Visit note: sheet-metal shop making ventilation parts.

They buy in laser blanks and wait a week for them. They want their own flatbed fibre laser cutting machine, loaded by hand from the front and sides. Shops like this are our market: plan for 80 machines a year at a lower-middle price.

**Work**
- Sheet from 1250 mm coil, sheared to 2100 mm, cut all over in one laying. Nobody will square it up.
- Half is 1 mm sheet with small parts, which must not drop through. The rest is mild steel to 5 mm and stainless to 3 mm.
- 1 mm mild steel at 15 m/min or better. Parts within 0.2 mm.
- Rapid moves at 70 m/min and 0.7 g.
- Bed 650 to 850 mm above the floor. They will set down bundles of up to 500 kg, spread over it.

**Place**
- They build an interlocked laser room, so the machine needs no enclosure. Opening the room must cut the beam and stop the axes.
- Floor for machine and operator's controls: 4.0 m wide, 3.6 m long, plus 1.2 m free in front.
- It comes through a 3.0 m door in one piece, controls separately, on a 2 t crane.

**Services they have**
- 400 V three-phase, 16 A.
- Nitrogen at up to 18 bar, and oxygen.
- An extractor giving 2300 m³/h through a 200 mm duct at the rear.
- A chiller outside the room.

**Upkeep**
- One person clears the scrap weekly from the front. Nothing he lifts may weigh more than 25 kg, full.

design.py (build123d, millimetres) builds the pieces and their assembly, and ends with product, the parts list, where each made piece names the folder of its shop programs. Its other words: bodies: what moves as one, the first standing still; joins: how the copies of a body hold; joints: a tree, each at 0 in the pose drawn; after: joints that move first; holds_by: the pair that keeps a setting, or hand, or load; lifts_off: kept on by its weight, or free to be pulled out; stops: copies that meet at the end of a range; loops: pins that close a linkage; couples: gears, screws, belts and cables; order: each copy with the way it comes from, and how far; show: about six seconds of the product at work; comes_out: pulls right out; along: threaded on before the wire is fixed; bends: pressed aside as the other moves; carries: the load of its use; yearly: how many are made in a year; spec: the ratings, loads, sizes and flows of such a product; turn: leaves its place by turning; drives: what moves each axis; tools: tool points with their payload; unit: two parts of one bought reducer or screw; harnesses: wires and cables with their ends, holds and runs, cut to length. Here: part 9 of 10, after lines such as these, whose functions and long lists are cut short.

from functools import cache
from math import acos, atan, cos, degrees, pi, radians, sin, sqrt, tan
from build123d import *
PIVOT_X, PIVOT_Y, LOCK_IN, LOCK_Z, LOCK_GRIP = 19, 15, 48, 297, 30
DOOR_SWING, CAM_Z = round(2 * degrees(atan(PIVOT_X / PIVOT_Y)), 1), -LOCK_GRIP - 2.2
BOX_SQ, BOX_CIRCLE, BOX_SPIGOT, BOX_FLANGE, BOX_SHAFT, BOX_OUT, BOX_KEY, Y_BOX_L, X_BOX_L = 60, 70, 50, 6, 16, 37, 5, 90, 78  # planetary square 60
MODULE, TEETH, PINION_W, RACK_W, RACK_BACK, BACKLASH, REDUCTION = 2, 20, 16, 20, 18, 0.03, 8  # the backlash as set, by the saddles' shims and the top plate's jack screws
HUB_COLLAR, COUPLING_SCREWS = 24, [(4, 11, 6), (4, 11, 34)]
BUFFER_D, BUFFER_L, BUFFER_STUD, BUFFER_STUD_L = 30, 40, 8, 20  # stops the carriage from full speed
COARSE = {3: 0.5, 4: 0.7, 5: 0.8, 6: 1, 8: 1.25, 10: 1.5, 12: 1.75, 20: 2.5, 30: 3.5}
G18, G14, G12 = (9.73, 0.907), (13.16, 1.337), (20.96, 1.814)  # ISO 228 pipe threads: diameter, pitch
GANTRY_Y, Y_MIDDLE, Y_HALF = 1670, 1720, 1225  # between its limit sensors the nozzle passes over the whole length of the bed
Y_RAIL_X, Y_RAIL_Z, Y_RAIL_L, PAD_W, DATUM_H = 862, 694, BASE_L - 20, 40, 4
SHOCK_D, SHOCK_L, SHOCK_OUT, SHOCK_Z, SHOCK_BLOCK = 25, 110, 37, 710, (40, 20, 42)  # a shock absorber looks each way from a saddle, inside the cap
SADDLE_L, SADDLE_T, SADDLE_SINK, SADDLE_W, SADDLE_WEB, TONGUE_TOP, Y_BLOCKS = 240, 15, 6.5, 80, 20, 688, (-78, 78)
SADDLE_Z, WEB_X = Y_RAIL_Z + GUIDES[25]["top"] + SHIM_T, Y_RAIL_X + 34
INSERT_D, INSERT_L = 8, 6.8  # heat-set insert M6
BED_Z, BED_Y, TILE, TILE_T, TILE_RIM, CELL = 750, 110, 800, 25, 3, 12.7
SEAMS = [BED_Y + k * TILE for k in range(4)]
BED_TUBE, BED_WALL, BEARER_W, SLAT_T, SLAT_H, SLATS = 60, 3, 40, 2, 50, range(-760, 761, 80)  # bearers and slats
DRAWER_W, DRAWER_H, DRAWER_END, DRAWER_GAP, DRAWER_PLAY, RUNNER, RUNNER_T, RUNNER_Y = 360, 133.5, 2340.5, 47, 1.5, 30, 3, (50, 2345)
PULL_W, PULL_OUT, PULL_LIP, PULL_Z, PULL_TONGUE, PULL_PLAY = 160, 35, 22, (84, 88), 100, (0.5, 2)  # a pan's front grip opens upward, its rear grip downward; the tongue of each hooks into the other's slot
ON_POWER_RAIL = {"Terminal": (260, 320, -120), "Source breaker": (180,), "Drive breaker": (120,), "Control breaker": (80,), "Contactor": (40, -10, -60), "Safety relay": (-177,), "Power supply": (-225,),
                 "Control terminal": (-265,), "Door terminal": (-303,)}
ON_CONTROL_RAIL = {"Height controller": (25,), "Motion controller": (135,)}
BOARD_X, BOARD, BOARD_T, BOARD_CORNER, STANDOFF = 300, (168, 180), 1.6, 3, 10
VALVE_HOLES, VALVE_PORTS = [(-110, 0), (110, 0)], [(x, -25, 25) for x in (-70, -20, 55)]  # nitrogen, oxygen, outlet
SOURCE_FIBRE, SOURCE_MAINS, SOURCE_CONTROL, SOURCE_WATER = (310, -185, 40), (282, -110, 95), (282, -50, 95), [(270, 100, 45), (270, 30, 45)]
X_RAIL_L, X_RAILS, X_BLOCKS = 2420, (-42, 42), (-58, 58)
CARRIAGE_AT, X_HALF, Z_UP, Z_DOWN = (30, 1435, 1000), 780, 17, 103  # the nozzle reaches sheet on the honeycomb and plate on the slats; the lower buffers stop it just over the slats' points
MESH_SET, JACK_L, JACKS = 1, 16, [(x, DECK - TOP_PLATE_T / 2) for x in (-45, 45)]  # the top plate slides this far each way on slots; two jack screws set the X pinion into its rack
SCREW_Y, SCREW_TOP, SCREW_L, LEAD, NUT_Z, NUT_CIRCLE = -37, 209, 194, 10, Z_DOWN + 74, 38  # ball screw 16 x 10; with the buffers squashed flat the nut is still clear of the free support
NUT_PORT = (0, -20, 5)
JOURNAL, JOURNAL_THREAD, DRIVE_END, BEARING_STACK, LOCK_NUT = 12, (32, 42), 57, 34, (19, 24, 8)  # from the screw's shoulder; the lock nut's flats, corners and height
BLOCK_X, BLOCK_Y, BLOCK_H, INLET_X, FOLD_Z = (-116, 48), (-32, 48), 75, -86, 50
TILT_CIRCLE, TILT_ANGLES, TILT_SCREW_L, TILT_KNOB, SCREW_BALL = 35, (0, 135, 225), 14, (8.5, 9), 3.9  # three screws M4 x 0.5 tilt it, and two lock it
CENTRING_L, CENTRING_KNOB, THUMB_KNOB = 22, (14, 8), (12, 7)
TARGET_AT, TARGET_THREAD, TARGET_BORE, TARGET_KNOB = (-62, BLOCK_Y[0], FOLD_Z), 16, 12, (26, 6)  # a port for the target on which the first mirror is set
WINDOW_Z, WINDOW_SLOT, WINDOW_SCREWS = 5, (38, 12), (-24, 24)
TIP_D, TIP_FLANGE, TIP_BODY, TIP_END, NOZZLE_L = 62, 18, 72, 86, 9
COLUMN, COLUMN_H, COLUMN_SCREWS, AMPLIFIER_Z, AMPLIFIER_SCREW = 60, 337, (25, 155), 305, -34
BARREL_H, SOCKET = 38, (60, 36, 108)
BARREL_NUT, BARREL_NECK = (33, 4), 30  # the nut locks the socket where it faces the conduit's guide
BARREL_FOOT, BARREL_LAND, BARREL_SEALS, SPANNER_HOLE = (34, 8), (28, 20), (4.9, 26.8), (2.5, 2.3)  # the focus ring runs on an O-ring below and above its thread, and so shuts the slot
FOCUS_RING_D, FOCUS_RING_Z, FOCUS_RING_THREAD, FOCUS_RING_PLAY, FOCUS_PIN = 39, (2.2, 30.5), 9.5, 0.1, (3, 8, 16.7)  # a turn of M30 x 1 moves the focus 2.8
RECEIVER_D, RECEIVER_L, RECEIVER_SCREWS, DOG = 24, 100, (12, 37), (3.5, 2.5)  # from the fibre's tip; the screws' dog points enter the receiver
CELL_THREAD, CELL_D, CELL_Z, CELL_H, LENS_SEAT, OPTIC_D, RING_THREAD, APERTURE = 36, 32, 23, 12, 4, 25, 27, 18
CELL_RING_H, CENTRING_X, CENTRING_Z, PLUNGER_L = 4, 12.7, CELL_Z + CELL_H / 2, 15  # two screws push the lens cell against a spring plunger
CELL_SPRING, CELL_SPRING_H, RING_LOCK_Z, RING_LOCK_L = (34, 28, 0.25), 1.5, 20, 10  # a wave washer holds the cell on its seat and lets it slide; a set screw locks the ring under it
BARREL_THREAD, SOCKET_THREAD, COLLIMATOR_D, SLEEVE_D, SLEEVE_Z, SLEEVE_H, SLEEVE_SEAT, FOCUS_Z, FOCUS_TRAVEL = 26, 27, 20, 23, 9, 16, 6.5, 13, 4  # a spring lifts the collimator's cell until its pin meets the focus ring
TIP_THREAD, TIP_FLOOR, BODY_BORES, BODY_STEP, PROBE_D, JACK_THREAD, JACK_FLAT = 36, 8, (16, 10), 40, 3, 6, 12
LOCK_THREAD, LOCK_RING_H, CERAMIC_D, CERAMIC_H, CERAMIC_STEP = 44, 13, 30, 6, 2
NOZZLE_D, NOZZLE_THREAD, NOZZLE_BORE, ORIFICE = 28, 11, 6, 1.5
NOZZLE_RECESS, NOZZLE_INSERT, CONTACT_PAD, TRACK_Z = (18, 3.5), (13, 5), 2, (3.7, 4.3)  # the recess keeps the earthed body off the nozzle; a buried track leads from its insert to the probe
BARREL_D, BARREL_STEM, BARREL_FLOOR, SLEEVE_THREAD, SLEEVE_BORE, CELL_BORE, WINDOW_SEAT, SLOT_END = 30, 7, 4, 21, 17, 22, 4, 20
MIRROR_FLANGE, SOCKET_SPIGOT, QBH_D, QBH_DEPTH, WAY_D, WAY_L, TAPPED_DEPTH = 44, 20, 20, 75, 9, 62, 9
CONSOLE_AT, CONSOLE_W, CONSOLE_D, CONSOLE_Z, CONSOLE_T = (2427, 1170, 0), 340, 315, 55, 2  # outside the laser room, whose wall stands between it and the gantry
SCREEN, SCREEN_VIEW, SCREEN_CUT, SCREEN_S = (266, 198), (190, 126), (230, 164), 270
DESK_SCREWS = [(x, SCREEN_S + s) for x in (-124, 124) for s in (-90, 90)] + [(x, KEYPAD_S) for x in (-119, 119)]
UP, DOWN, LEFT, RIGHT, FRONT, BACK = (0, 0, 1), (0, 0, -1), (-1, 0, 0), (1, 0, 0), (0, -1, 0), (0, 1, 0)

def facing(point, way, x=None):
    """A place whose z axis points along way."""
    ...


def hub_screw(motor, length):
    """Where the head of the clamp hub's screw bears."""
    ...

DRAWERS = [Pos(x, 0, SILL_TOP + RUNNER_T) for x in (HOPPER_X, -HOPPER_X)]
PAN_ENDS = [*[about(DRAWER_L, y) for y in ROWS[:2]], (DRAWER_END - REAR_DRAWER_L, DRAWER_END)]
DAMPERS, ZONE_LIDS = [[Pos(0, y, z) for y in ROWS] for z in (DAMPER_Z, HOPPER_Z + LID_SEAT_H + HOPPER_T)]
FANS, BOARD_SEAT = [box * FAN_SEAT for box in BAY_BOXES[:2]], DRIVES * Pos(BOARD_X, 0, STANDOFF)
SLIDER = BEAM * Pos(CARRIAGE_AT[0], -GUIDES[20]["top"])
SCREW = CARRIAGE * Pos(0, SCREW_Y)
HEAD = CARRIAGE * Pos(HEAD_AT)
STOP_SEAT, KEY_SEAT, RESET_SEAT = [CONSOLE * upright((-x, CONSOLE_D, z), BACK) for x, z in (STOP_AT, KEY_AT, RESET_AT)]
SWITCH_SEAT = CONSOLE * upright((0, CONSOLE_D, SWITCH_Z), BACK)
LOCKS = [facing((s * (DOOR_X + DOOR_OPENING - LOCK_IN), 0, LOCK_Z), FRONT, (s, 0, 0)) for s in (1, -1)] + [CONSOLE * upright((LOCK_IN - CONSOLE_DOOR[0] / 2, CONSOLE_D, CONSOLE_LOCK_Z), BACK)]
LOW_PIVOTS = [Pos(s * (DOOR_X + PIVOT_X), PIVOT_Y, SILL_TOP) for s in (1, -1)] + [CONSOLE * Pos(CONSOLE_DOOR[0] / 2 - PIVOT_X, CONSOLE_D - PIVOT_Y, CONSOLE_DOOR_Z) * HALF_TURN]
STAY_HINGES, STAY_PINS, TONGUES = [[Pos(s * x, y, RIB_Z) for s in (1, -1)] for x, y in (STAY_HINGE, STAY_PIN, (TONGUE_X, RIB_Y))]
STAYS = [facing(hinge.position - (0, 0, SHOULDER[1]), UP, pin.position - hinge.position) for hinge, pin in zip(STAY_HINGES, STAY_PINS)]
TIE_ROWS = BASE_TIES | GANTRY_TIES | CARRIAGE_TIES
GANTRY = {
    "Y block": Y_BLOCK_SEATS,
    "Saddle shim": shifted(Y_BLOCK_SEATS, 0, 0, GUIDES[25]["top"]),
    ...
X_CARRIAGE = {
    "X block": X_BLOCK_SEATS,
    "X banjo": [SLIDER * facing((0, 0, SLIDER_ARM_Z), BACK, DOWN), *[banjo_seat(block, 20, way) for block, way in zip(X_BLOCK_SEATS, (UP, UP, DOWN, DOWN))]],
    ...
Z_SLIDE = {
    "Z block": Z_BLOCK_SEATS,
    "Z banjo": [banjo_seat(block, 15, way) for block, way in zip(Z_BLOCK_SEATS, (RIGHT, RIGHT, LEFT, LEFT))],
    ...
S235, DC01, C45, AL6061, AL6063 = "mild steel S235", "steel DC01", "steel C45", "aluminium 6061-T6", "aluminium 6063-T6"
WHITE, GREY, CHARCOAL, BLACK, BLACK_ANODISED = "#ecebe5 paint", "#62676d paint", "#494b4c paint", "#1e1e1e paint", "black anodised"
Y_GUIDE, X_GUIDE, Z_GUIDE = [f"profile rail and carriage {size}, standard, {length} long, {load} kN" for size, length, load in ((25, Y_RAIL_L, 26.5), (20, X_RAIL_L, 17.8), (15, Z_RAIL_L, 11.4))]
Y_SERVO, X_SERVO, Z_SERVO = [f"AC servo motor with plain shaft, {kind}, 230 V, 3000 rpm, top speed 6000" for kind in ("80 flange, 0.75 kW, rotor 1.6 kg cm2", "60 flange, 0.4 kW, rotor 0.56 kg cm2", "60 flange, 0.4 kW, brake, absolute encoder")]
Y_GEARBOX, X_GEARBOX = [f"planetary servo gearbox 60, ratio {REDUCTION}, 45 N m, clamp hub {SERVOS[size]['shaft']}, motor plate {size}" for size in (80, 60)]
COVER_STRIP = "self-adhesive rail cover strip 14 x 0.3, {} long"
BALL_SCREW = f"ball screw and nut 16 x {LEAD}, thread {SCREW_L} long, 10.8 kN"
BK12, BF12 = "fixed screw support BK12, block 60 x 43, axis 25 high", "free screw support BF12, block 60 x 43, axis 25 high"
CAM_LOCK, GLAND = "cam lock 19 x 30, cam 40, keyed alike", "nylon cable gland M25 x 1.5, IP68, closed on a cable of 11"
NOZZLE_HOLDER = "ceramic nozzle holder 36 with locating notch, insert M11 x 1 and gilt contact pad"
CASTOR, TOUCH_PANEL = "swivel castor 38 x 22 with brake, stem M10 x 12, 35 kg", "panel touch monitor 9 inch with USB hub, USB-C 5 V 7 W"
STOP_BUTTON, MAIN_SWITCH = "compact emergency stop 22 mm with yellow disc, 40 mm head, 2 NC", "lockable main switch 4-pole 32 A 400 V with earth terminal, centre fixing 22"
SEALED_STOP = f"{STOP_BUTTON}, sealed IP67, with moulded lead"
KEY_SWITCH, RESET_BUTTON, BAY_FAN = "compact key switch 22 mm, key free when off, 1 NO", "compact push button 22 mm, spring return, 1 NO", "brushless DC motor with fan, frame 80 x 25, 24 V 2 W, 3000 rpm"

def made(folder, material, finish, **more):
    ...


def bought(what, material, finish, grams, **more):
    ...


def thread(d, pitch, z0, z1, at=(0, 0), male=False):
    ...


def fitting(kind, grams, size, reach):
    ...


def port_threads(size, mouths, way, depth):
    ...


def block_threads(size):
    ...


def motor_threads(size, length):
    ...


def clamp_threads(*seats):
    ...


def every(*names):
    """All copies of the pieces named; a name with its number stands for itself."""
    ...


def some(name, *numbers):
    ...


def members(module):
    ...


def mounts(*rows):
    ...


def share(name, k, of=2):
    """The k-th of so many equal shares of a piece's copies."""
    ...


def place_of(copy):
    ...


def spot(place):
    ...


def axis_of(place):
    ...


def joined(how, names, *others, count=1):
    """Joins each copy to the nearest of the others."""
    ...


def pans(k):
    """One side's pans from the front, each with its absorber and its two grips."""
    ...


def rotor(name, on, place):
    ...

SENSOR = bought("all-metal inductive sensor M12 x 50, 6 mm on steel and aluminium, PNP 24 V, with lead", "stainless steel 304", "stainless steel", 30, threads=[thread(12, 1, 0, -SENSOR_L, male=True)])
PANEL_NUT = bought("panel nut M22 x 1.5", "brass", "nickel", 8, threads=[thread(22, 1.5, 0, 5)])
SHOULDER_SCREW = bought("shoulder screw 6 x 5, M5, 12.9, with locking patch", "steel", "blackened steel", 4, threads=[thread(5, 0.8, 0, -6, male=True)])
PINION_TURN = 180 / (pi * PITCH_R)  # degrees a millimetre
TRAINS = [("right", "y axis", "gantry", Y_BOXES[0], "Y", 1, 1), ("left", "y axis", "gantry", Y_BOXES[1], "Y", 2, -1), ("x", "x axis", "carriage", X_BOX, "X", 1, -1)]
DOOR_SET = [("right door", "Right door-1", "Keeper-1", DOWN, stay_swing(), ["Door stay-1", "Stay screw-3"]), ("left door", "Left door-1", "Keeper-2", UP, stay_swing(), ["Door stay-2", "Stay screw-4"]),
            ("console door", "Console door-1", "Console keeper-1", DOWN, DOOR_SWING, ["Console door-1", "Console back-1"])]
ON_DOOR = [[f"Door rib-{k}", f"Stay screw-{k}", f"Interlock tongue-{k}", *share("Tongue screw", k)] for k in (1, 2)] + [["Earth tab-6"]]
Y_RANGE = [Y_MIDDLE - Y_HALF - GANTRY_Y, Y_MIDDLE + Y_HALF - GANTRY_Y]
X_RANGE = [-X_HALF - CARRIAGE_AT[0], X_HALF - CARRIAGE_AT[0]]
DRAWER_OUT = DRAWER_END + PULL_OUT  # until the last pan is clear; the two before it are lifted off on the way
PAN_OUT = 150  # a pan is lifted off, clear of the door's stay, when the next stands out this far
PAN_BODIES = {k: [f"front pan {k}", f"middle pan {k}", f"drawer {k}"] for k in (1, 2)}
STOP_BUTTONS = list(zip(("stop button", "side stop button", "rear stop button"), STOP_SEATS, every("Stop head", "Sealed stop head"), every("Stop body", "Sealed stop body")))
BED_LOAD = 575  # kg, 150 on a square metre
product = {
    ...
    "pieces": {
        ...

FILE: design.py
        "Pivot washer": bought("nylon spacer 6.2 x 12 x 2.9", "pa6", "white plastic", 0.3),
        "Pivot screw": SHOULDER_SCREW,
        "Door rib": made("door_rib", S235, GREY),
        "Door stay": made("door_stay", S235, "zinc steel"),
        "Stay screw": SHOULDER_SCREW,
        "Interlock switch": bought("safety door switch 31 x 96, 2 NC, 24 V, plug M12", "pa6-gf30", "red plastic", 110),
        "Interlock screw": {"bought": "ISO4762 M4x40"},
        "Interlock tongue": bought("straight interlock tongue 16 x 3 x 52", "stainless steel 304", "stainless steel", 17),
        "Tongue screw": {"bought": "ISO7380 M4x8"},
        "Lock barrel": bought(CAM_LOCK, "zinc die-cast", "chrome", 30, threads=[thread(19, 1, 0, -LOCK_GRIP, male=True)]),
        "Lock nut": bought(CAM_LOCK, "zinc steel", "zinc steel", 3, threads=[thread(19, 1, 0, 3)]),
        "Lock plug": bought(CAM_LOCK, "zinc die-cast", "chrome", 24, threads=[thread(4, 0.7, CAM_Z + 0.1, CAM_Z + 10)]),
        "Lock cam": bought(CAM_LOCK, "zinc steel", "zinc steel", 11),
        "Cam screw": {"bought": "ISO7380 M4x8"},
        "Drawer": made("drawer", DC01, BLACK),
        "Absorber": bought("ceramic fibre board 10 thick, 1260 C, cut to 352 x 745", "ceramic fibre board", "light grey", 1590),
        "Rear drawer": made("rear_drawer", DC01, BLACK),
        "Rear absorber": bought("ceramic fibre board 10 thick, 1260 C, cut to 352 x 599", "ceramic fibre board", "light grey", 1280),
        "Drawer pull": made("drawer_pull", DC01, BLACK),
        "Power plate": made("power_plate", S235, "zinc steel"),
        "Drive plate": made("drive_plate", S235, "zinc steel"),
        "Gas plate": made("gas_plate", S235, "zinc steel"),
        "Plate screw": {"bought": "ISO7380 M6x12"},
        "Power rail": bought("DIN rail 35 x 7.5, 700 long", "steel", "zinc steel", 240),
        "Control rail": bought("DIN rail 35 x 7.5, 240 long", "steel", "zinc steel", 82),
        "Wire duct": bought("slotted wiring duct 30 x 80, 680 long", "PVC", "grey plastic", 200),
        "Duct cover": bought("snap-on cover for a wiring duct 30, 680 long", "PVC", "grey plastic", 65),
        "End stop": bought("snap-on end bracket 8 for rail 35", "PA6-GF30 V0", "grey plastic", 9),
        "Bay seal": bought("self-adhesive sponge rubber profile 10 x 18 with a lip, 2250 long", "EPDM foam", "black foam", 60),
        "Mounting screw": {"bought": "ISO7380 M4x8"},
        "Terminal": bought("snap-on distribution terminal, 5 poles of 6 clamps, 4 mm2 32 A", "PA6-GF30 V0", "light grey plastic", 110),
        "Control terminal": bought("snap-on distribution terminal, 2 poles of 6 clamps, 4 mm2 32 A", "PA6-GF30 V0", "blue plastic", 45),
        "Door terminal": bought("snap-on distribution terminal, 10 poles of 4 clamps, 1.5 mm2 17 A", "PA6-GF30 V0", "yellow plastic", 90),
        "Source breaker": bought("circuit breaker 3-pole C16 400 V", "PA6-GF30 V0", "light grey plastic", 330),
        "Drive breaker": bought("circuit breaker 3-pole C10 400 V", "PA6-GF30 V0", "light grey plastic", 330),
        "Control breaker": bought("circuit breaker 1-pole C4 230 V", "PA6-GF30 V0", "light grey plastic", 110),
        "Contactor": bought("snap-on contactor 3-pole 25 A with mirror contact, coil 24 V DC", "PA6-GF30 V0", "light grey plastic", 255),
        "Safety relay": bought("snap-on safety relay, two channels, 24 V 2 W", "PA6-GF30 V0", "yellow plastic", 190),
        "Power supply": bought("snap-on power supply 230 V to 24 V 6.5 A 156 W", "PA6-GF30 V0", "light grey plastic", 600),
        "Y servo drive": bought("servo drive 0.75 kW, 230 V, 5.5 A, 70 x 168 x 180, with dynamic braking", "pc-abs v0", "dark grey plastic", 1600),
        "XZ servo drive": bought("servo drive 0.4 kW, 230 V, 2.8 A, 40 x 168 x 170, with dynamic braking", "pc-abs v0", "dark grey plastic", 1000),
        "Motion controller": bought("laser cutting motion controller, 4 bus axes, 11 in, 8 out, 2 analogue out, 24 V 12 W", "pc v0", "light grey plastic", 520),
        "Height controller": bought("capacitive height controller, 24 V 5 W", "pc v0", "light grey plastic", 280),
        "Interface board": made("interface_board", "FR4", "green"),
        "Standoff": bought("hexagon standoff M3 x 10, male and female", "brass", "nickel", 2, threads=[thread(3, 0.5, 0, -6, male=True), thread(3, 0.5, STANDOFF, STANDOFF - 7)]),
        "Board screw": {"bought": "ISO7380 M3x6"},
        "Fan frame": bought(BAY_FAN, "PBT-GF30 V0", "black plastic", 55),
        "Fan rotor": bought(BAY_FAN, "PBT-GF30 V0", "black plastic", 30),
        "Fan screw": {"bought": "ISO4762 M4x35"},
        "Fan nut": {"bought": "ISO10511 M4"},
        "Earth nut": {"bought": "ISO7040 M6"},
        "Passage plug": bought("membrane grommet for a hole of 60 in sheet of 2, pierced", "rubber EPDM", "black rubber", 12),
        "Passage grommet": bought("grommet for a hole of 60 in sheet of 2", "rubber EPDM", "black rubber", 7),
        "Floor grommet": bought("grommet for a hole of 25 in sheet of 2", "rubber EPDM", "black rubber", 3),
        "Passage tube": bought("rigid conduit 60 x 2, 90 long", "PVC", "grey plastic", 45),
        "Gas valves": bought("assist gas valve block, two solenoid valves 24 V 8 W and a proportional regulator, G1/4, 30 bar", "aluminium", "aluminium", 2100, threads=port_threads(G14, VALVE_PORTS, BACK, 13)),
        "Unit screw": {"bought": "ISO4762 M4x8"},
        "Laser source": bought("fibre laser source 1.5 kW, water cooled, 400 V 5000 W, delivery fibre for bends of R 110 moving and R 80 fixed", "steel and aluminium", "black paint", 38000, threads=port_threads(G12, SOURCE_WATER, LEFT, 16)),
        "Slot edging": bought("self-adhesive grommet strip for sheet of 2, 385 long", "rubber EPDM", "black rubber", 9),
        "Slot seal": bought("slit cable sealing block 148 x 58 x 16, closed-cell EPDM, flame retardant", "foam", "black foam", 18),
        "Passage seal": bought("slit cable sealing plug 57 x 16, closed-cell EPDM, flame retardant", "foam", "black foam", 5),
        "Trunk bush": bought("self-adhesive edge protector for a wall of 4, 260 long", "rubber EPDM", "black rubber", 10),
        "Gland": bought(GLAND, "pa6", "black plastic", 19, threads=[thread(25, 1.5, 0, -9, male=True)]),
        "Gland nut": bought("nylon locknut M25 x 1.5", "pa6", "black plastic", 3, threads=[thread(25, 1.5, 0, 6)]),
        "Y block": bought(Y_GUIDE, "bearing steel", "blackened steel", 510, threads=block_threads(25)),
        "Saddle shim": made("saddle_shim", "stainless steel 304", "stainless steel"),
        "Saddle top": made("saddle_top", S235, BLACK),
        "Saddle web": made("saddle_web", S235, BLACK),
        "Saddle tongue": made("saddle_tongue", S235, BLACK),
        "Saddle rib": made("saddle_rib", S235, BLACK),
        "Side plate": made("side_plate", S235, BLACK),
        "Saddle shelf": made("saddle_shelf", S235, BLACK),
        "Shock block": made("shock_block", S235, BLACK, threads=port_threads((SHOCK_D, 1.5), [(0, -SHOCK_BLOCK[1] / 2, SHOCK_Z - TONGUE_TOP)], BACK, SHOCK_BLOCK[1])),
        "Shock absorber": bought("industrial shock absorber M25 x 1.5, stroke 25, 136 N m", "steel", "blackened steel", 330, threads=[thread(SHOCK_D, 1.5, -3, 10 - SHOCK_L, male=True)]),
        "Shock nut": bought("steel locknut M25 x 1.5", "steel", "blackened steel", 18, threads=[thread(SHOCK_D, 1.5, 0, 8)]),
        "Saddle screw": {"bought": "ISO4762 M6x16", "finish": "blackened steel"},
        "Pinion guard": made("pinion_guard", "PA12", "black plastic"),
        "Oil felt": bought("lubricating felt pad 10 x 13 x 8", "felt", "grey felt", 0.4),
        "Guard insert": bought("knurled heat-set insert M6 x 6.8", "brass", "brass", 1.5, threads=[thread(6, 1, 0, INSERT_L)]),
        "Guard screw": {"bought": "ISO7380 M4x12"},
        "Oil fitting": fitting("fitting M6 for tube 4", 5, (6, 1), 5),
        "Metering block": bought("oil metering block, 3 outlets of 0.06 ml, push-in 4, 15 bar", "aluminium", BLACK_ANODISED, 110),
        "Metering screw": {"bought": "ISO4762 M4x25", "finish": "blackened steel"},
        "Oil elbow": fitting("swivel elbow M6 for tube 4", 7, (6, 1), 5),
        "Drum flange": made("drum_flange", S235, WHITE),
        "Drum": made("drum", S235, WHITE),
        "Inner cheek": made("inner_cheek", S235, WHITE),
        "Outer cheek": made("outer_cheek", S235, WHITE),
        "Leg rim": made("leg_rim", S235, WHITE),
        "Leg head": made("leg_head", S235, WHITE),
        "Drum screw": {"bought": "ISO4762 M8x20"},
        "Dowel": {"bought": "ISO2338 8x20"},
        "Leg grommet": bought("grommet for a hole of 56 in plate of 4", "rubber EPDM", "black rubber", 8),
        "Cable bush": bought("barbed cable bush with collar, 56 x 52 x 36", "pa6", "black plastic", 16),
        "Leg cover": made("leg_cover", DC01, WHITE),
        "Loop guard": made("loop_guard", DC01, WHITE),
        "Bezel screw": {"bought": "ISO7380 M4x6"},
        "Y gearbox case": bought(Y_GEARBOX, "steel and aluminium", "grey paint", 1300, threads=motor_threads(80, Y_BOX_L)),
        "Gearbox screw": {"bought": "ISO4762 M5x16"},
        "Y motor case": bought(Y_SERVO, "aluminium and steel", "black paint", 2088),
        "Y motor screw": {"bought": "ISO4762 M6x20"},
        "Beam": made("beam", AL6063, BLACK),
        "Beam screw": {"bought": "ISO4762 M10x25"},
        "Hole plug": bought("snap-in hole plug 20 for a wall of 7", "pa6", "black plastic", 1),
        "Outlet edging": bought("self-adhesive grommet strip for plate of 7, 320 long", "rubber EPDM", "black rubber", 12),
        "Oiler grommet": bought("grommet for a hole of 24 in plate of 7", "rubber EPDM", "black rubber", 4),
        "End plate": made("end_plate", AL6061, BLACK),
        "End plate screw": {"bought": "ISO7380 M6x25", "finish": "blackened steel"},
        "Edge strip": made("edge_strip", AL6063, "anodised aluminium"),
        "Strip screw": {"bought": "ISO4762 M4x20", "finish": "zinc steel"},
        "X rail": bought(X_GUIDE, "bearing steel", "ground steel", 5350),
        "X rail screw": {"bought": "ISO4762 M5x20"},
        "X rail strip": bought(COVER_STRIP.format(X_RAIL_L), "stainless steel 304", "stainless steel", 80),
        "X rack": bought("rack module 2, 20 x 20 x 1700, hardened and ground", "steel C45", "blackened steel", 4700),
        "X rack screw": {"bought": "ISO4762 M5x30", "finish": "blackened steel"},
        "Beam post": made("beam_post", AL6061, "anodised aluminium"),
        "Post screw": {"bought": "ISO4762 M5x60"},
        "X buffer": bought("polyurethane stop 30 x 40, 90 Shore A, stud M8 x 20", "rubber PU", "black rubber", 50, threads=[thread(BUFFER_STUD, COARSE[BUFFER_STUD], 0, -BUFFER_STUD_L, male=True)]),
        "X sensor": SENSOR,
        "Beam cover": made("beam_cover", DC01, WHITE),
        "Cover rib": made("cover_rib", S235, WHITE),
        "Cover pad": bought("self-adhesive polyamide mushroom fastener, a pair 30 x 36, 4 thick when shut, 20 N/cm2", "pa6", "black plastic", 2),
        "Cover lug": made("cover_lug", S235, WHITE),
        "Cover block": made("cover_block", S235, WHITE),
        "Lug screw": {"bought": "ISO4762 M4x12"},
        "Emission lamp": bought("red warning lamp 80 x 98, 24 V 3 W", "PC", "#dc1420 plastic", 120, threads=[thread(22, 1.5, 0, -14, male=True)]),
        "Device nut": PANEL_NUT,
        "Grease lid": made("grease_lid", AL6061, WHITE),
        "Lid screw": bought("knurled thumb screw M6 x 16, DIN 464", "steel", "zinc steel", 30, threads=[thread(6, 1, 0, -16, male=True)]),
        "X tray": made("x_tray", DC01, BLACK),
        "Hose clamp": bought("end clamp for a cable hose of bore 32", "pa6", "black plastic", 55),
        "Fibre clamp": bought("hinged strain relief clamp for a slit conduit of bore 16, with rubber cable insert", "pa6", "black plastic", 30),
        "Hose clamp screw": {"bought": "ISO7380 M6x20"},
        "Oiler": bought("central oiler with three outlets and level switch, 2 litres, 24 V 18 W, 15 bar", "aluminium and clear abs", "grey", 2500),
        "X block": bought(X_GUIDE, "bearing steel", "ground steel", 300, threads=block_threads(20)),
        "X banjo": fitting("banjo M6 for tube 4", 6, (6, 1), 5),
        "X metering block": bought("oil metering block, 4 outlets of 0.03 ml, push-in 4, 15 bar", "aluminium", BLACK_ANODISED, 55),
        "Oil junction": bought("oil junction block, 2 plain outlets and 1 of 0.06 ml, push-in 4, 15 bar", "aluminium", "anodised aluminium", 85),
        "X guard": made("x_guard", "PA12", "black plastic"),
        "X guard screw": {"bought": "ISO7380 M6x20"},
        "Slider": made("slider", AL6061, BLACK_ANODISED),
        "Slider screw": {"bought": "ISO4762 M5x12"},
        "Carriage plate": made("carriage_plate", AL6061, BLACK_ANODISED),
        "Carriage screw": {"bought": "ISO4762 M5x30"},
        "Top plate": made("top_plate", AL6061, BLACK_ANODISED),
        "Top plate screw": {"bought": "ISO4762 M6x25"},
        "X gearbox case": bought(X_GEARBOX, "steel and aluminium", "grey paint", 1014, threads=motor_threads(60, X_BOX_L)),
        "X motor case": bought(X_SERVO, "aluminium and steel", "black paint", 1131),
        "X motor screw": {"bought": "ISO4762 M5x20"},
        "Riser": made("riser", AL6061, BLACK_ANODISED),
        "Hose arm": made("hose_arm", S235, BLACK),
        "Lacing post": made("lacing_post", S235, BLACK),
        "Arm screw": {"bought": "ISO4762 M6x30"},
        "Z body": made("z_body", AL6063, "#d4d4ce paint"),
        "Z body screw": {"bought": "ISO4762 M6x25"},
        "Jack screw": bought("socket set screw M5 x 16 with locking patch, flat point, ISO 4026", "steel", "blackened steel", 1.8, threads=[thread(5, 0.8, 0, -JACK_L, male=True)]),
        "Screw plug": bought("screw plug M24 x 1.5", "steel", "zinc steel", 55, threads=[thread(24, 1.5, 0, -8, male=True)]),
        "Oil hole screw": {"bought": "ISO7380 M6x8", "finish": "blackened steel"},
        "Z rail": bought(Z_GUIDE, "bearing steel", "ground steel", 415),
        "Z rail screw": {"bought": "ISO4762 M4x20"},
        "Fixed support": bought(BK12, "steel C45", "blackened steel", 361),
        "Free support": bought(BF12, "steel C45", "blackened steel", 258),
        "Support screw": {"bought": "ISO4762 M6x45"},
        "Z foot plate": made("z_foot_plate", AL6061, BLACK_ANODISED),
        "Z motor plate": made("z_motor_plate", AL6061, BLACK_ANODISED),
        "Z end screw": {"bought": "ISO4762 M5x20"},
        "Z buffer": bought("rubber stop 10 x 5, stud M4 x 6", "rubber", "black rubber", 2, threads=[thread(4, 0.7, 0, -6, male=True)]),
        "Z sensor": SENSOR,
        "Z motor case": bought(Z_SERVO, "aluminium and steel", "black paint", 1357),
        "Z motor screw": {"bought": "ISO4762 M5x16"},
        "Hood": made("hood", DC01, WHITE),
        "Hood right": made("hood_right", DC01, WHITE),
        "Hood left": made("hood_left", DC01, WHITE),
        "Hood vent": bought("self-adhesive vent grille 28 x 162", "ABS", "black plastic", 15),
        "Conduit guide": made("conduit_guide", "PA12", "black plastic"),
        "Beacon": bought("amber twin-lens flashing beacon 104 x 52, 24 V 2 W", "PC", "#f58a14 plastic", 70, threads=[thread(22, 1.5, 0, -6.5, male=True)]),
        "Z block": bought(Z_GUIDE, "bearing steel", "ground steel", 180, threads=block_threads(15)),
        "Z banjo": fitting("banjo M4 for tube 4", 5, (4, 0.7), 5),
        "Z metering block": bought("oil metering block, 5 outlets of 0.03 ml, push-in 4, 15 bar", "aluminium", "anodised aluminium", 80),
        "Z metering screw": {"bought": "ISO4762 M4x35"},
        "Ball nut": bought(BALL_SCREW, "bearing steel", "grey steel", 241, threads=port_threads((6, 1), [NUT_PORT], BACK, 6)),
        "Nut bracket": made("nut_bracket", AL6061, BLACK_ANODISED),
        "Nut screw": {"bought": "ISO7380 M5x20"},
        "Z slide": made("z_slide", AL6061, "dark grey anodised"),
        "Z block screw": {"bought": "ISO4762 M4x12"},
        "Bracket screw": {"bought": "ISO4762 M6x20"},
        "Mirror block": made("mirror_block", AL6061, "anodised aluminium", threads=[thread(BARREL_THREAD, 1, BLOCK_H, BLOCK_H - 9, (INLET_X, 0))]),
        "Head screw": {"bought": "ISO4762 M6x85"},
        "Gallery plug": bought("screw plug M6 x 6 with sealing coat", "stainless steel 304", "stainless steel", 1, threads=[thread(6, 1, 0, -6, male=True)]),
        "Head water fitting": fitting("fitting M6 for tube 6", 7, (6, 1), 5),
        "Head gas fitting": fitting("fitting G1/8 for tube 8, all metal, oil-free, 30 bar", 15, G18, 6),
        "Test coupling": bought("gas test coupling G1/8 with check valve and screw cap, 63 bar", "stainless steel 304", "stainless steel", 42, threads=[thread(*G18, 0, -7, male=True)]),
        "Target plug": bought("knurled screw plug M16 x 1", "aluminium", BLACK_ANODISED, 12, threads=[thread(TARGET_THREAD, 1, 0, -8, male=True)]),
        "Mirror holder": made("mirror_holder", AL6061, BLACK_ANODISED),
        "Mirror": bought("elliptical laser mirror 23 x 3, fused silica, dielectric coat 99.9% at 1070 nm and 45 degrees", "quartz glass", "clear", 4),
        "Mirror seal": bought("O-ring 25 x 1.5, FKM", "rubber FKM", "black rubber", 0.3),
        "Tilt screw": bought("ball-ended adjusting screw M4 x 0.5 x 16 with knurled knob", "stainless steel 304", "stainless steel", 5, threads=[thread(4, 0.5, 0, TILT_SCREW_L, male=True)]),
        "Mirror screw": {"bought": "ISO4762 M3x16"},
        "Head pin": {"bought": "ISO2338 3x8"},
        "Barrel": made("barrel", AL6061, BLACK_ANODISED, threads=[thread(BARREL_THREAD, 1, 0, -BARREL_STEM, male=True), thread(SOCKET_THREAD, 1, BARREL_NECK, BARREL_H + BARREL_STEM, male=True),
                                                                  thread(BARREL_D, 1, BARREL_FOOT[1], BARREL_LAND[1], male=True)]),
        "Collimator cell": made("collimator_cell", "brass C360", "brass", threads=[thread(SLEEVE_THREAD, 0.5, SLEEVE_SEAT + 2, SLEEVE_H)]),
        "Focus screw": bought("headless screw with plain shank M3 x 8", "stainless steel 304", "stainless steel", 0.4, threads=[thread(3, 0.5, -5, -FOCUS_PIN[1], male=True)]),
        "Focus spring": bought("crest-to-crest wave spring 22 x 18.5, free height 11, solid 2, 1.5 N/mm", "stainless spring steel 301", "stainless steel", 1.5),
        "Focus adjuster": made("focus_adjuster", "brass C360", "nickel", threads=[thread(BARREL_D, 1, FOCUS_Z + FOCUS_PIN[0] / 2, FOCUS_Z + FOCUS_PIN[0] / 2 + FOCUS_RING_THREAD)]),
        "Lower focus seal": bought("O-ring 31.5 x 1.5, FKM", "rubber FKM", "black rubber", 0.3),
        "Upper focus seal": bought("O-ring 25.5 x 1.5, FKM", "rubber FKM", "black rubber", 0.3),
        "Collimator lens": bought("fused silica lens 20, f 75, coated for 1070 nm", "quartz glass", "clear", 3),
        "Collimator ring": bought("lens retaining ring M21 x 0.5", "aluminium", BLACK_ANODISED, 1, threads=[thread(SLEEVE_THREAD, 0.5, 0, 4, male=True)]),
        "Lens cell": made("lens_cell", AL6061, BLACK_ANODISED),
        "Cell ring": bought("lens retaining ring M36 x 1.5", "aluminium", BLACK_ANODISED, 6, threads=[thread(CELL_THREAD, 1.5, 0, CELL_RING_H, male=True)]),
        "Cell spring": bought("wave spring washer 34 x 28 x 0.25, free height 3.4, 15 N at 1.5", "spring steel", "stainless steel", 0.6, flexible=True),
        "Cell lock screw": bought("socket set screw M4 x 10 with nylon pad", "stainless steel 304", "stainless steel", 0.7, threads=[thread(4, 0.7, 0, -RING_LOCK_L, male=True)]),
        "Centring screw": bought("ball-ended adjusting screw M4 x 24 with knurled knob", "stainless steel 304", "stainless steel", 11, threads=[thread(4, 0.7, 0, CENTRING_L, male=True)]),

        "Spring plunger": bought("spring plunger M6 x 15 with pin, stroke 3, 20 N", "stainless steel 304", "stainless steel", 2.5, threads=[thread(6, 1, 0, PLUNGER_L, male=True)]),
        "Focus lens": bought("fused silica lens 25, f 125, coated for 1070 nm", "quartz glass", "clear", 5),
        "Focus ring": bought("lens retaining ring M27 x 1", "aluminium", BLACK_ANODISED, 2, threads=[thread(RING_THREAD, 1, 0, 3, male=True)]),
        "Window drawer": made("window_drawer", AL6061, BLACK_ANODISED, threads=[thread(RING_THREAD, 1, 6, WINDOW_SLOT[1])]),
        "Window": bought("fused silica protective window 25 x 4", "quartz glass", "clear", 5),
        "Thumb screw": bought("knurled thumb screw M3 x 12", "stainless steel 304", "stainless steel", 6, threads=[thread(3, 0.5, 0, -12, male=True)]),
        "Tip flange": made("tip_flange", AL6061, BLACK_ANODISED, threads=[thread(TIP_THREAD, 1, -TIP_FLOOR, -TIP_FLANGE)]),
        "Tip screw": {"bought": "ISO4762 M4x20"},
        "Spatter shield": made("spatter_shield", S235, "blackened steel"),
        "Shield screw": {"bought": "ISO7380 M3x8", "finish": "blackened steel"},
        "Tip plug": bought("screw plug M5 x 4 with sealing coat", "stainless steel 304", "stainless steel", 0.5, threads=[thread(5, 0.8, 0, -4, male=True)]),
        "Gas seal": bought("O-ring 21 x 1.5, FKM", "rubber FKM", "black rubber", 0.2),
        "Port seal": bought("O-ring 5 x 1.5, FKM", "rubber FKM", "black rubber", 0.1),
        "Sensor body": made("sensor_body", "brass C360", "brass", threads=[thread(TIP_THREAD, 1, -TIP_FLOOR - 2, -TIP_FLANGE, male=True), thread(LOCK_THREAD, 1, -TIP_BODY, CERAMIC_H - TIP_END, male=True)]),
        "Contact probe": bought("spring contact probe 3 x 32 in a PTFE sleeve", "PTFE", "white plastic", 0.7),
        "Sensor jack": bought("SMA screw-in jack with insulated pin, M6 x 0.75", "brass", "gold", 3, threads=[thread(JACK_THREAD, 0.75, 0, -5, male=True)]),
        "Ceramic ring": bought(NOZZLE_HOLDER, "alumina", "white ceramic", 17),
        "Ceramic insert": bought(NOZZLE_HOLDER, "stainless steel 304", "stainless steel", 1.6, threads=[thread(NOZZLE_THREAD, 1, 0, NOZZLE_INSERT[1])]),
        "Lock ring": made("lock_ring", C45, "blackened steel", threads=[thread(LOCK_THREAD, 1, CERAMIC_STEP, LOCK_RING_H)]),
        "Nozzle": made("nozzle", "copper", "copper", threads=[thread(NOZZLE_THREAD, 1, 0, CERAMIC_H, male=True)]),
        "Fibre socket": made("fibre_socket", AL6061, "#f2c414 paint", threads=[thread(SOCKET_THREAD, 1, 0, TAPPED_DEPTH)]),
        "Barrel nut": bought("slotted ring nut M27 x 1, 33 x 4", "stainless steel 304", "stainless steel", 8, threads=[thread(SOCKET_THREAD, 1, 0, BARREL_NUT[1])]),
        "Fibre receiver": bought("QBH receiver with locating cone, bayonet ring, dust seal and interlock contacts, pilot 20 x 75", "stainless steel 304", "stainless steel", 130),
        "Fibre plug": bought("water-cooled QBH plug of the delivery fibre, 50 um core, with interlock rings and two push-in elbows 6", "stainless steel 304", "stainless steel", 220),
        "Receiver screw": bought("dog point set screw M5 x 10 with locking patch", "stainless steel 304", "stainless steel", 1, threads=[thread(5, 0.8, 0, DOG[1] - 10, male=True)]),
        "Conduit": bought("oval corrugated conduit 54 x 26 inside, R 150", "pa6", "black plastic", 350),
        "Conduit screw": {"bought": "ISO7380 M3x6", "finish": "blackened steel"},
        "Column": made("column", AL6063, GREY),
        "Column spacer": made("column_spacer", AL6061, BLACK_ANODISED),
        "Column sleeve": bought("aluminium spacer 6.4 x 12 x 54", "aluminium", "aluminium", 12),
        "Column screw": {"bought": "ISO4762 M6x90", "finish": "blackened steel"},
        "Column cap": bought("square tube plug 60 x 60", "LDPE", "grey plastic", 20),
        "Column cover": made("column_cover", DC01, "#8b8f8c paint"),
        "Column grommet": bought("blind grommet for hole 20, wall 3", "rubber EPDM", "black rubber", 3),
        "Height amplifier": bought("capacitive height sensor amplifier, 24 V 1 W", "aluminium", "blackened steel", 140, threads=[thread(22, 1.5, 0, 16, male=True), thread(3, 0.5, 0, -11, (0, AMPLIFIER_SCREW))]),
        "Pinion": bought("pinion module 2, 20 teeth, keyed bore 16, hardened and ground", "steel C45", "steel", 160),
        "Y gearbox shaft": bought(Y_GEARBOX, "alloy steel 42CrMo4", "steel", 110),
        "Y gearbox hub": bought(Y_GEARBOX, "steel", "steel", 180, threads=clamp_threads(hub_screw(80, Y_BOX_L))),
        "Y motor shaft": bought(Y_SERVO, "steel C45", "steel", 312),
        "X gearbox shaft": bought(X_GEARBOX, "alloy steel 42CrMo4", "steel", 110),
        "X gearbox hub": bought(X_GEARBOX, "steel", "steel", 78, threads=clamp_threads(hub_screw(60, X_BOX_L))),
        "X motor shaft": bought(X_SERVO, "steel C45", "steel", 169),
        "Z motor shaft": bought(Z_SERVO, "steel C45", "steel", 203),
        "Coupling": bought("bellows coupling 4.5 N m, 32 x 40, clamp hubs 10 and 14", "aluminium hubs, stainless steel bellows", "aluminium", 58, threads=clamp_threads(*COUPLING_SCREWS)),
        "Hub screw": {"bought": "ISO4762 M4x12"},
        "Ball screw": bought(BALL_SCREW, "bearing steel", "bright steel", 330, threads=[thread(JOURNAL, 1, *JOURNAL_THREAD, male=True)]),
        "Fixed bearing": bought(BK12, "bearing steel", "ground steel", 39),
        "Bearing nut": bought("precision lock nut M12 x 1, 19 square x 8", "steel C45", "blackened steel", 15, threads=[thread(JOURNAL, 1, 0, LOCK_NUT[2])]),
        "Free bearing": bought(BF12, "bearing steel", "ground steel", 20),
        "Console chassis": made("console_chassis", S235, BLACK),
        "Console shell": made("console_shell", DC01, WHITE),
        "Console right": made("console_right", DC01, WHITE),
        "Console left": made("console_left", DC01, WHITE),
        "Console back": made("console_back", DC01, WHITE),
        "Console keeper": made("console_keeper", S235, WHITE),
        "Console shelf": made("console_shelf", S235, WHITE),
        "Computer": bought("fanless industrial computer 200 x 140 x 60 with RS-485, 24 V 18 W", "aluminium", "dark grey anodised", 1500),
        "Castor fork": bought(CASTOR, "steel", "blackened steel", 80, threads=[thread(10, 1.5, 0, 12, male=True)]),
        "Castor wheel": bought(CASTOR, "pa6", "black plastic", 25),
        "Grip": bought("snap-in recessed grip 46 x 108", "ABS", "black plastic", 25),
        "Screen case": bought(TOUCH_PANEL, "pc-abs v0", "#55595e plastic", 1400, threads=[thread(4, 0.7, 0, 5, (x, s - SCREEN_S)) for x, s in DESK_SCREWS[:4]]),
        "Screen glass": bought(TOUCH_PANEL, "glass", "#a5a8d2 plastic", 100),
        "Keypad": bought("panel keypad, 42 keys, USB 5 V 0.5 W", "stainless steel 304", "#9a9a9a paint", 450, threads=[thread(4, 0.7, 0, 4.6, (x, 0)) for x, _ in DESK_SCREWS[4:]]),
        "Stop body": bought(STOP_BUTTON, "pa6", "yellow plastic", 45, threads=[thread(22, 1.5, 0, -14, male=True)]),
        "Stop head": bought(STOP_BUTTON, "pa6", "red plastic", 14),
        "Sealed stop body": bought(SEALED_STOP, "pa6", "yellow plastic", 50, threads=[thread(22, 1.5, 0, -14, male=True)]),
        "Sealed stop head": bought(SEALED_STOP, "pa6", "red plastic", 14),
        "Key switch": bought(KEY_SWITCH, "pa6", "black plastic", 35, threads=[thread(22, 1.5, 0, -14, male=True)]),
        "Key": bought(KEY_SWITCH, "brass", "nickel", 25),
        "Reset body": bought(RESET_BUTTON, "pa6", "black plastic", 28, threads=[thread(22, 1.5, 0, -14, male=True)]),
        "Reset cap": bought(RESET_BUTTON, "pa6", "blue plastic", 2),
        "Stop nut": PANEL_NUT,
        "Switch body": bought(MAIN_SWITCH, "abs", "yellow plastic", 30, threads=[thread(22, 1.5, 0, -14, male=True)]),
        "Switch block": bought(MAIN_SWITCH, "pa6", "black plastic", 170, threads=[thread(22, 1.5, -CONSOLE_T, -16)]),
        "Switch knob": bought(MAIN_SWITCH, "pa6", "red plastic", 16),
    },
    "bodies": {
        "base": every("Side sill"),
        "gantry": members(GANTRY),
        "carriage": members(X_CARRIAGE),
        "head": members(Z_SLIDE),
        **{f"{name} pinion": [f"Pinion-{i + 1}", f"{axis} gearbox shaft-{k}"] for i, (name, _, _, _, axis, k, _) in enumerate(TRAINS)},
        **{f"{name} rotor": [f"{axis} motor shaft-{k}", f"{axis} gearbox hub-{k}", f"Hub screw-{i + 1}"] for i, (name, _, _, _, axis, k, _) in enumerate(TRAINS)},
        "z screw": every("Ball screw", "Fixed bearing", "Bearing nut", "Free bearing", "Coupling", "Hub screw-4", "Hub screw-5", "Z motor shaft"),
        **{name: [leaf, f"Lock barrel-{k + 1}", f"Lock nut-{k + 1}", *ON_DOOR[k]] for k, (name, leaf, *_) in enumerate(DOOR_SET)},
        **{f"{name} stay": [f"Door stay-{k + 1}"] for k, (name, *_) in enumerate(DOOR_SET[:2])},
        **{f"{name} lock": [f"{part}-{k + 1}" for part in ("Lock plug", "Lock cam", "Cam screw")] for k, (name, *_) in enumerate(DOOR_SET)},
        **{body: list(pan) for k, bodies in PAN_BODIES.items() for body, pan in zip(bodies, pans(k))},
        **{name: [head] for name, _, head, _ in STOP_BUTTONS},
        "main switch": every("Switch knob"),
        "key": every("Key"),
        "reset button": every("Reset cap"),
        **{f"fan {k}": [f"Fan rotor-{k}"] for k in (1, 2)},
        **{f"damper {k}": [blade] for k, blade in enumerate(every("Damper blade"), 1)},
    },
    "joins": [
        # The base is one weldment, MAG; skins, apron, hoppers and boxes are stitched and plug welded
        *joined("weld", ["End sill", "Floor tie"], "Side sill", "Chain sill", count=2),
        *joined("weld", ["Post", *every("Foot bush")[:8]], "Side sill", "Chain sill"),
        *joined("weld", ["Mullion", *every("Foot bush")[8:]], "End sill"),
        *joined("weld", ["Post", "Lintel", "Lifting boss", "Rail pad", "Rack ledge", "Bed side", "Bay roof"], "Girder"),
        *joined("weld", "Cross member", "Girder", count=2),
        *joined("weld", ["Mullion", "Cross bearer"], "Cross member"),
        *joined("weld", "Stop post", "Rack ledge"),
        *joined("weld", "Runner", "End sill-1", "Floor tie", count=4),
        *joined("weld", ["Interlock pad", *some("Keeper", 1, 2)], "Post"),
        *joined("weld", ["Duct saddle", *some("Keeper", 3, 4)], "Floor tie"),
        *joined("weld", "Source shelf", "Floor tie-3", "End sill-2", count=2),
        *joined("weld", ["Duct saddle", "Duct cap", "Duct stub"], "Fume duct"),
        *joined("weld", ["Hopper end", "Source hopper end", "Hopper chute"], "Hopper", "Source hopper"),
        *joined("weld", ["Hopper", "Source hopper"], "Drawer roof"),
        *joined("weld", "Runner flare", "End sill"),
        *joined("weld", ["Hopper end", "Source hopper end"], "Cross member"),
        *joined("weld", ["Bay floor", "Drive bay floor", "Right skin", "Left skin"], "Side sill", "Chain sill"),
        *joined("weld", ["Right skin", "Left skin"], "Rack ledge"),
        *joined("weld", ["Front skin", "Rear skin"], "End sill", "Cross member", count=2),
        *joined("weld", ["Plate boss", "Bay roof", "Bay floor", "Drive bay floor", "Lacing bar"], "Bay box"),
        *joined("weld", "Runner", "Cable trunk"),
        *joined("weld", ["Bed front", "Bed end", "Cross bearer"], "Bed side", count=2),
        *joined("weld", "Apron", "Bed front", "Cross bearer-1", count=2),
        *joined("weld", share("Slat comb", 1), "Cross bearer"),
        *joined("weld", share("Slat comb", 2), "Cross member"),
        *joined("weld", "Side rim", "Bed side"),
        *joined("weld", "End rim", "Cross bearer"),
        *joined("weld", "Lintel", "Mullion-1", "Front skin", count=2),
        *joined("weld", ["Stay boss", *some("Small boss", 6, 7)], "Lintel"),
        *joined("weld", every("Small boss")[:5], "End sill-1", "Bed end"),
        *joined("weld", "Tray boss", "Chain sill"),
        *joined("weld", "Skin boss", "Mullion"),
        *[[rib, leaf, "weld"] for rib, leaf in zip(every("Door rib"), every("Right door", "Left door"))],
        *joined("weld", ["Cap end", "Spatter strip"], "Side cap"),
        *joined("weld", "Panel hook", "Side panel"),
        *joined("weld", "Line guard", "Chain sill"),
        *joined("weld", ["Saddle top", "Saddle tongue"], "Saddle web"),
        *joined("weld", ["Saddle tongue", "Saddle shelf"], "Side plate"),
        *joined("weld", "Shock block", "Saddle tongue"),
        *joined("weld", "Saddle rib", "Saddle tongue", "Saddle web", "Saddle top", count=3),
        *joined("weld", ["Drum flange", "Inner cheek"], "Drum"),
        *joined("weld", ["Leg rim", "Leg head"], "Inner cheek", "Outer cheek", count=2),
        *joined("weld", "Leg rim", "Leg head"),
        *joined("weld", ["Console right", "Console left"], "Console shell", "Console back", "Console chassis", count=3),
        *joined("weld", "Console shell", "Console chassis"),
        *joined("weld", "Pivot lug", "Console back"),
        *joined("weld", "Console keeper", "Console left"),
        *joined("weld", "Console shelf", "Console left", "Console right", "Console shell", count=3),
        *joined("weld", ["Hood right", "Hood left"], "Hood"),
        *joined("weld", ["Cover rib", "Cover block", "Cover lug-2"], "Beam cover"),
        *joined("weld", "Lacing post", "Hose arm"),
        *[[stud, seat, "weld"] for stud, seat in zip(every("Earth stud"), ("Bay floor-1", "Drive bay floor-1", "Inner cheek-2", "Console chassis-1"))],
        *[[tab, seat, "weld"] for tab, seat in zip(every("Earth tab"), ("Bay floor-1", "Drive bay floor-1", "Side panel-1", "Side panel-2", "Console back-1", "Console door-1"))],
        *joined("weld", "Spark hood", "Zone lid"),
        *[[pull, pan, "weld"] for k in (1, 2) for pan, _, *pulls in pans(k) for pull in pulls],
        *joined("weld", "Honeycomb", "Honeycomb rim"),
        *joined("press", "Foot stem", "Foot disc", "Foot plate"),
        *joined("press", "Panel nut", "Side panel"),  # clinched
        *joined("press", [*every("Dowel")[:8], "Cable bush"], "Side plate", "Leg head"),
        *joined("press", some("Dowel", 9, 10), "Carriage plate"),
        *joined("press", some("Dowel", 11, 12), "Z slide"),
        *joined("press", every("Rack pin")[:2], "Rack ledge"),
        *joined("press", share("Rack pin", 3, 3), "Beam"),
        *joined("press", "Guard insert", "Pinion guard", "X guard"),  # melted in, and held by a knurl
        *joined("press", "Oil felt", "Pinion guard", "X guard"),
        *joined("press", ["Slot seal", "Passage seal"], "Slot edging", "Passage grommet"),
        *joined("press", ["Contact probe", "Head pin-4"], "Sensor body"),
        *joined("press", some("Head pin", 1, 2, 3), "Mirror block"),
        *joined("press", "Column cap", "Column"),
        *joined("snap", "Column grommet", "Column"),
        *[[glass, holder, "glue"] for glass, holder in zip(every("Mirror"), every("Mirror holder"))],
        *joined("press", "Pinion", "Y gearbox shaft", "X gearbox shaft"),  # slid over the key at 160 C and shrunk on
        *joined("press", ["Fixed bearing", "Free bearing"], "Ball screw"),  # push fits, held by the lock nut and by the support's circlip
        *joined("clamp", ["Y gearbox hub", "X gearbox hub"], "Y motor shaft", "X motor shaft"),
        *joined("clamp", "Coupling", "Ball screw", "Z motor shaft", count=2),
        *joined("snap", "Grip", "Console right"),
        *joined("snap", "Hole plug", "Beam"),
        *joined("snap", "Conduit guide", "Hood"),
        *joined("snap", "Duct cover", "Wire duct"),
        *joined("snap", "End stop", "Power rail", "Control rail"),
        *joined("snap", ON_POWER_RAIL, "Power rail"),
        *joined("snap", ON_CONTROL_RAIL, "Control rail"),
        *joined("glue", "Slot brush", "Side cap"),
        *joined("glue", "Hopper liner", "Hopper", "Source hopper"),  # on dabs of refractory cement
        *joined("glue", ["Y rail strip", "X rail strip"], "Y rail", "X rail"),
        *joined("glue", "Screen glass", "Screen case"),
        *joined("glue", "Ceramic insert", "Ceramic ring"),
        *joined("glue", "Filter mat", "Side panel"),
        *joined("glue", "Bay seal", "Bay box"),
        *joined("glue", "Slot edging", "Drive bay floor"),
        *joined("glue", "Passage grommet-1", "Bay box"),
        *joined("glue", "Trunk bush", "Cable trunk"),
        *joined("glue", "Outlet edging", "Beam"),
        *joined("glue", "Sight plug", "Right skin"),
        *joined("glue", "Hood vent", "Hood"),
        *joined("glue", "Cover pad", "Beam post", "Beam cover", count=2),  # one half sticks on each, and the halves peel apart
        *joined("glue", "Passage tube", "Bay box", count=2),
        *[[mount, seat, "weld" if mount in every("Tie saddle") else "glue"] for row, seats in TIE_ROWS.items() for mount, (seat, _) in zip(mounts(row), seats)],
        *joined("rests", "Slat", "Slat comb", count=4),
        *joined("rests", "Honeycomb rim", "Slat", count=len(SLATS) // 2),
        *joined("rests", share("Honeycomb rim", 1), "Bed side"),
        *joined("rests", some("Honeycomb rim", 1, 3, 4, 6), "Cross bearer"),
        *joined("rests", "Slag cap", "Slat comb"),
        *joined("rests", "Zone lid", "Hopper", "Source hopper", count=2),
        *joined("rests", "Damper case", "Duct stub"),
        *joined("rests", ["Absorber", "Rear absorber"], "Drawer", "Rear drawer"),
    ],
    "joints": [
        {"name": "y axis", "type": "slide", "on": "base", "moves": "gantry", "at": [Y_RAIL_X, GANTRY_Y, SADDLE_Z], "axis": BACK, "range": Y_RANGE},
        {"name": "x axis", "type": "slide", "on": "gantry", "moves": "carriage", "at": spot(SLIDER), "axis": RIGHT, "range": X_RANGE},
        {"name": "z axis", "type": "slide", "on": "carriage", "moves": "head", "at": spot(SCREW * Pos(0, 0, NUT_Z)), "axis": UP, "range": [-Z_DOWN, Z_UP]},
        *[rotor(f"{name} {part}", on, box) for name, _, on, box, *_ in TRAINS for part in ("pinion", "rotor")],
        rotor("z screw", "carriage", SCREW * Pos(0, 0, SCREW_TOP)),
        *[{"name": name, "type": "hinge", "on": "base", "moves": name, "at": spot(pivot), "axis": way, "range": [0, swing], "after": {f"{name} lock": 90}, "holds_by": "hand"}
          for (name, _, _, way, swing, _), pivot in zip(DOOR_SET, LOW_PIVOTS)],
        *[rotor(f"{name} stay", name, stay) for (name, *_), stay in zip(DOOR_SET, STAYS)],
        *[rotor(f"{name} lock", name, LOCKS[k]) | {"range": [0, 90], "holds_by": [f"Lock plug-{k + 1}", f"Lock barrel-{k + 1}"]} for k, (name, *_) in enumerate(DOOR_SET)],
        *[{"name": f"drawer {k + 1}", "type": "slide", "on": "base", "moves": f"drawer {k + 1}", "at": spot(DRAWERS[k]), "axis": FRONT, "range": [0, DRAWER_OUT], "comes_out": True,
           "after": {f"{name} lock": 90, name: 90}} for k, (name, *_) in enumerate(DOOR_SET[:2])],
        *[{"name": bodies[i], "type": "slide", "on": bodies[i + 1], "moves": bodies[i], "at": spot(place_of(pans(k)[i][3]) * Pos(0, -PULL_OUT)), "axis": UP, "range": [0, DRAWER_H], "comes_out": True, "lifts_off": True,
           "after": {f"drawer {k}": PAN_ENDS[i + 1][0] + PAN_OUT, f"{DOOR_SET[k - 1][0]} lock": 90, DOOR_SET[k - 1][0]: 90}} for k, bodies in PAN_BODIES.items() for i in (1, 0)],
        *[rotor(name, "base", seat * Rot(180, 0, 0)) | {"type": "slide", "range": [0, 5], "holds_by": pair} for name, seat, *pair in STOP_BUTTONS],
        rotor("main switch", "base", SWITCH_SEAT) | {"range": [0, 90], "holds_by": ["Switch knob-1", "Switch body-1"]},
        rotor("key", "base", KEY_SEAT) | {"range": [-90, 0], "holds_by": ["Key-1", "Key switch-1"]},
        {"name": "reset button", "type": "slide", "on": "base", "moves": "reset button", "at": spot(RESET_SEAT), "axis": FRONT, "range": [0, 4], "holds_by": ["Reset cap-1", "Reset body-1"]},  # a spring inside the button brings it back
        *[rotor(f"fan {k}", "base", seat) for k, seat in enumerate(FANS, 1)],
        *[rotor(f"damper {k}", "base", seat) | {"axis": BACK, "range": [0, 90]} for k, seat in enumerate(DAMPERS, 1)],
    ],
    "stops": [
        {"joint": "y axis", "at": Y_RANGE[0], "between": ["Shock absorber-1", "Stop post-1"]},
        {"joint": "y axis", "at": Y_RANGE[1], "between": ["Shock absorber-2", "Stop post-4"]},
        *[{"joint": "x axis", "at": at, "between": ["Slider-1", f"X buffer-{k + 1}"]} for k, at in enumerate(X_RANGE)],
        {"joint": "z axis", "at": -Z_DOWN, "between": ["Z block-1", "Z buffer-1"]},
        {"joint": "z axis", "at": Z_UP, "between": ["Z slide-1", "Z buffer-3"]},
        *[{"joint": name, "at": at, "between": pair} for name, leaf, keeper, _, swing, end in DOOR_SET for at, pair in ((0, [leaf, keeper]), (swing, end))],
        *[{"joint": f"drawer {k}", "at": 0, "between": [f"Rear drawer-{k}", f"Keeper-{k + 2}"]} for k in (1, 2)],
        *[{"joint": bodies[i], "at": 0, "between": [pans(k)[i][3], pans(k)[i + 1][2]]} for k, bodies in PAN_BODIES.items() for i in (0, 1)],
    ],
    "loops": [{"between": [f"{name} stay", "base"], "type": "slot", "at": spot(pin), "axis": UP, "along": axis_of(stay * facing((0, 0, 0), RIGHT))} for (name, *_), stay, pin in zip(DOOR_SET, STAYS, STAY_PINS)],
    "couples": [
        *[{"follows": f"{name} pinion", "drive": joint, "ratio": sense * PINION_TURN, "between": [f"Pinion-{i + 1}", f"{axis} rack-{k}"]} for i, (name, joint, _, _, axis, k, sense) in enumerate(TRAINS)],
        *[{"follows": f"{name} rotor", "drive": f"{name} pinion", "ratio": REDUCTION, "between": [f"{axis} gearbox hub-{k}", f"{axis} gearbox shaft-{k}"], "unit": True} for name, _, _, _, axis, k, _ in TRAINS],
        {"follows": "z screw", "drive": "z axis", "ratio": -360 / LEAD, "between": ["Ball screw-1", "Ball nut-1"], "unit": True},
    ],
    "bends": [[f"Slot brush-{k}", f"{name}-{k}"] for k in (1, 2) for name in ("Saddle tongue", "Y gearbox shaft")],
    "drives": [
        # Y: two motors of 2.39 N m in step, X: one of 1.27 N m, each through 8:1 at 97% to a pinion of radius 20; their loads are 4.6 and 3.7 times their rotors. Z: 1.27 N m on a lead of 10 at 90%
        # The drives are limited to 70 m/min, which takes 4460 rpm of the servos' top speed of 6000. The rated forces are what the motors' power gives at 75 m/min; the drives limit the peaks.
        {"joint": "y axis", "by": ["Y motor case-1", "Y motor shaft-1"], "rated": 1160, "peak": 3000, "speed": 1167, "brake": False},
        {"joint": "x axis", "by": ["X motor case-1", "X motor shaft-1"], "rated": 308, "peak": 920, "speed": 1167, "brake": False},
        {"joint": "z axis", "by": ["Z motor case-1", "Z motor shaft-1"], "rated": 718, "peak": 2150, "speed": 500, "brake": True},
        *[{"joint": f"fan {k}", "by": [f"Fan frame-{k}", f"Fan rotor-{k}"], "rated": 0.004, "peak": 0.008, "speed": 18000, "brake": False} for k in (1, 2)],
        *[{"joint": f"damper {k}", "by": [f"Damper case-{k}", f"Damper blade-{k}"], "rated": 4, "peak": 4, "speed": 36, "brake": False} for k in (1, 2, 3)],
    ],
    "tools": [
        {"on": "Nozzle-1", "at": spot(HEAD * Pos(0, 0, -TIP_END - NOZZLE_L)), "payload_kg": 0},
        {"on": "Slat comb-4", "at": [0, SEAMS[2], BED_Z], "payload_kg": BED_LOAD},  # the sheet lies on all six panels
    ],
    "carries": [{"on": every("Honeycomb rim"), "newtons": round(BED_LOAD * 9.81)}],
